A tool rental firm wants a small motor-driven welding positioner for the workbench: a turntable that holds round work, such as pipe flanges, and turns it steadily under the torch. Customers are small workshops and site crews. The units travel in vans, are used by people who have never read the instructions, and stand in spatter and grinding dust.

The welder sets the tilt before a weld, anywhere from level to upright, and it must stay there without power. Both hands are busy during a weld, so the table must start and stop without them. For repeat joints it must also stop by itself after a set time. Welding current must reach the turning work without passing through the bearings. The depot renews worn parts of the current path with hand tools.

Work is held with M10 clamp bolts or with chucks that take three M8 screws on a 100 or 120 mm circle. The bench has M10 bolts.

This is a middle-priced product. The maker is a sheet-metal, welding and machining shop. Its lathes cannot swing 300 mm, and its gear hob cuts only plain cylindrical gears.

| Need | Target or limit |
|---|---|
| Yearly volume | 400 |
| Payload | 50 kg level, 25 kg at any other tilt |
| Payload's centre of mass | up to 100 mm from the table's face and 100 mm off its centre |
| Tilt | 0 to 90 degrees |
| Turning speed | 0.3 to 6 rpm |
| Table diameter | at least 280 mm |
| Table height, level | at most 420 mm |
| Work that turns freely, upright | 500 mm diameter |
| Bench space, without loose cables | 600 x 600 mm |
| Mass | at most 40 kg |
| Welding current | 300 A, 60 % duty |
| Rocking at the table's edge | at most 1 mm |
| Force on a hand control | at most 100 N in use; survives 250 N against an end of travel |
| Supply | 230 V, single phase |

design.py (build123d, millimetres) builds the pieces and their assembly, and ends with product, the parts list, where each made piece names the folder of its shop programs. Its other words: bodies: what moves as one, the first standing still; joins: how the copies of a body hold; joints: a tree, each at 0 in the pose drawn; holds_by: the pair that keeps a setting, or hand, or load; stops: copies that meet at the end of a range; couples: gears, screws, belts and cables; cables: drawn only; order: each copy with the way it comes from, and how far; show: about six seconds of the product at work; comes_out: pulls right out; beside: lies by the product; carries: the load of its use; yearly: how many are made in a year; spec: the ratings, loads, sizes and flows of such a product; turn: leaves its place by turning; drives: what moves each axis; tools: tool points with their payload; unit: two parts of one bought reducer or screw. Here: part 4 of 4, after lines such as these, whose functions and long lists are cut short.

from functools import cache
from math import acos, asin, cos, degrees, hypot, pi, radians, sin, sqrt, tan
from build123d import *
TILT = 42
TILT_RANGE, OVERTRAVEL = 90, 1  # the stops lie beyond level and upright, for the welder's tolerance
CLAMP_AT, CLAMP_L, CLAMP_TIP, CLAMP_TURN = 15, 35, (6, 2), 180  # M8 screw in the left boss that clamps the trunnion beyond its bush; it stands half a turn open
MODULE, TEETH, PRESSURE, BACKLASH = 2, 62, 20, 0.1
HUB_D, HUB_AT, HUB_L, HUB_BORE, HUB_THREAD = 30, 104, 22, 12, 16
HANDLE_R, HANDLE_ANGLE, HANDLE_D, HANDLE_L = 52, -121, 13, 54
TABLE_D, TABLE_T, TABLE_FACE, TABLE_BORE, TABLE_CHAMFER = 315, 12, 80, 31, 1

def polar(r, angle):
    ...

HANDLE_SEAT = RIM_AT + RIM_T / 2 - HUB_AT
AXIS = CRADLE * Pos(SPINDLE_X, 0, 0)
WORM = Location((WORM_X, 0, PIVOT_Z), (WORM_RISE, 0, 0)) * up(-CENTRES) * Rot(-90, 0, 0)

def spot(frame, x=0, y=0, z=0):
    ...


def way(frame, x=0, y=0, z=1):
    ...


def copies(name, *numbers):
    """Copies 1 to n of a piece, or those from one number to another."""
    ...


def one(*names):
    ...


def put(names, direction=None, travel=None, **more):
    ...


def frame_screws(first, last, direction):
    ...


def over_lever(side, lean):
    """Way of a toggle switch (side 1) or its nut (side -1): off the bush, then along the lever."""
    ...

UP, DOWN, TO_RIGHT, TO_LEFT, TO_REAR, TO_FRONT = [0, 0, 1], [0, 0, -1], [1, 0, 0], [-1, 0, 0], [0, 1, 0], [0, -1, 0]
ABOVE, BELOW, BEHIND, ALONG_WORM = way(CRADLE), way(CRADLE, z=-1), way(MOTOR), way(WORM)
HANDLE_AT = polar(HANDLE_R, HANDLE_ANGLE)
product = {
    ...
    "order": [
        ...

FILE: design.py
        {"group": "front block", "steps": [put(["Worm block-1"]), put(["Worm bush-1"], ALONG_WORM, 25), put(["Tooth wiper-1"], way(WORM, 0, -1, 0), 20)]},
        {"group": "rear block", "steps": [put(["Worm block-2"]), put(["Worm bush-2"], ALONG_WORM, 25), put(["Tooth wiper-2"], way(WORM, 0, -1, 0), 20)]},
        {"group": "worm", "steps": [
            put(one("Worm shaft")), put(one("Thrust shaft ring", "Thrust seat ring"), way(WORM, z=-1), 35), put(["@front block"], way(WORM, z=-1), 30),
            put(one("Shim"), ALONG_WORM, 100), put(["Thrust shaft ring-2", "Thrust seat ring-2"], ALONG_WORM, 100), put(["@rear block"], ALONG_WORM, 95), put(one("Handwheel key"), TO_RIGHT, 20),
        ]},
        put(["@worm"], way(WORM, 0, 1, 0), 40), put(copies("Hollow dowel", 2), TO_RIGHT, 25), *frame_screws(3, 6, TO_RIGHT),
        put(one("Handwheel"), ALONG_WORM, 30), put(one("Handle"), ALONG_WORM, 15), put(one("Hub washer"), ALONG_WORM, 25), put(one("Hub screw"), ALONG_WORM, 30),
        put(one("Dial"), TO_RIGHT, 15), put(["Washer M8-12"], TO_RIGHT, 15), put(["Spring washer M8-9"], TO_RIGHT, 15), put(one("Dial screw"), TO_RIGHT, 25),
        put(one("Insulating disc"), ABOVE, 20), put(one("Table"), ABOVE, 20), put(copies("Table sleeve", 4), ABOVE, 25), put(copies("Table screw", 4), ABOVE, 25),
        {"group": "chassis", "steps": [
            put(one("Box chassis")), put(copies("Clinch nut", 4), TO_RIGHT, 10), put(copies("Standoff", 6), TO_RIGHT, 15), put(one("Earth stud"), TO_REAR, 15),
            put(copies("Filter stud", 2), TO_RIGHT, 15), put(one("Grommet"), TO_LEFT, 10),
        ]},
        put(["@chassis"], TO_LEFT, 20), put(copies("Washer M6", 5, 8), TO_LEFT, 20), put(copies("Box screw", 4), TO_LEFT, 25),
        put(one("Mains filter", "Filter core"), TO_LEFT, 20), put(copies("Toothed washer", 4, 5), TO_LEFT, 15), put(copies("Filter nut", 2), TO_LEFT, 15),
        put(["Power switch-1", "Switch body-1"], path=over_lever(1, 1)), put(["Mode switch-1", "Switch body-2"], path=over_lever(1, -1)),
        put(one("Reversing switch", "Reversing switch body"), TO_REAR, 30),
        *[put([f"{name}-{k}"], path=over_lever(-1, lean)) for k, lean in ((1, 1), (2, -1), (3, 0)) for name in ("Switch washer", "Panel nut")],
        put(one("Pilot lamp", "Pilot lens"), TO_FRONT, 35), put(one("Reset button", "Reset cap"), TO_FRONT, 35), put(one("Lock button", "Lock cap"), TO_FRONT, 35),
        put(copies("Panel nut", 4, 6), TO_REAR, 35),
        put(one("Potentiometer"), TO_REAR, 25), put(one("Potentiometer nut"), TO_FRONT, 25), put(one("Knob", "Knob inlay"), TO_FRONT, 20),
        put(one("Speed board"), TO_LEFT, 100), put(copies("Board screw", 6), TO_LEFT, 20),
        put(one("Timer", "Timer display", "Timer setter", "Timer cover"), TO_FRONT, 100), put(one("Timer clip"), TO_REAR, 95),
        put(one("Breaker"), TO_FRONT, 20), put(["Panel nut-7"], TO_REAR, 20),
        put(["Pedal socket-1", "Socket insert-1"], TO_REAR, 25), put(["Welder socket-1", "Socket insert-2"], TO_REAR, 25),
        put(one("Motor socket", "Motor socket insert"), TO_REAR, 25), put(one("Cord gland"), TO_REAR, 25),
        put(copies("Panel nut", 8, 9) + one("Socket nut", "Gland nut"), TO_FRONT, 20),
        put(one("Toothed washer"), TO_FRONT, 15), put(["Earth nut-1"], TO_FRONT, 15), put(["Earth nut-2"], TO_FRONT, 15),
        {"group": "hood", "steps": [
            put(one("Box hood")), put(["Earth stud-2"], TO_LEFT, 15), *[put([name], TO_RIGHT, 15) for name in ("Toothed washer-2", "Earth nut-3", "Earth nut-4")],
        ]},
        put(["@hood"], TO_LEFT, 110), put(copies("Hood screw", 4), TO_LEFT, 15),
        put(one("Motor plug", "Motor plug insert"), TO_REAR, 15), put(one("Cable tie"), in_place="tied"),
        put(one("Mains plug"), UP, 20), put(one("Pedal base", "Pedal treadle", "Pedal pin"), UP, 20), put(one("Pedal plug", "Pedal plug insert"), UP, 20),
    ],
    "show": [
        {"move": {"handwheel": TILT * TEETH}, "seconds": 1.5},
        {"move": {"turn": 120}, "seconds": 1, "steady": True},
        {"move": {"handwheel": (TILT - TILT_RANGE) * TEETH}, "seconds": 1.5},
        {"move": {"clamp": -CLAMP_TURN}, "seconds": 0.4},
        {"move": {"turn": 360}, "seconds": 2, "steady": True},
        {"move": {"clamp": 0}, "seconds": 0.4},
        {"move": {"handwheel": 0}, "seconds": 1},
    ],
    "spec": {
        "grams": 35000,
        "volts": 230,
        "watts": 150,
        "work": [{"drive": "handwheel", "by": "hand", "out": "tilt", "travel": TILT_RANGE, "newtons": 44000}],  # 25 kg, 100 mm off the upright table
        "loads": [
            {"on": "Table-1", "newtons": 490, "way": DOWN, "at": spot(AXIS, z=TABLE_FACE)},
            {"on": "Handle-1", "newtons": 250, "way": way(WORM, *polar(1, HANDLE_ANGLE + 90), 0), "at": spot(WORM, *HANDLE_AT, HUB_AT + HANDLE_SEAT + HANDLE_L / 2)},
            {"joint": "tilt", "newton_metres": 90}, {"joint": "turn", "newton_metres": 60}, {"joint": "handwheel", "newton_metres": 13},
        ],
    },
}
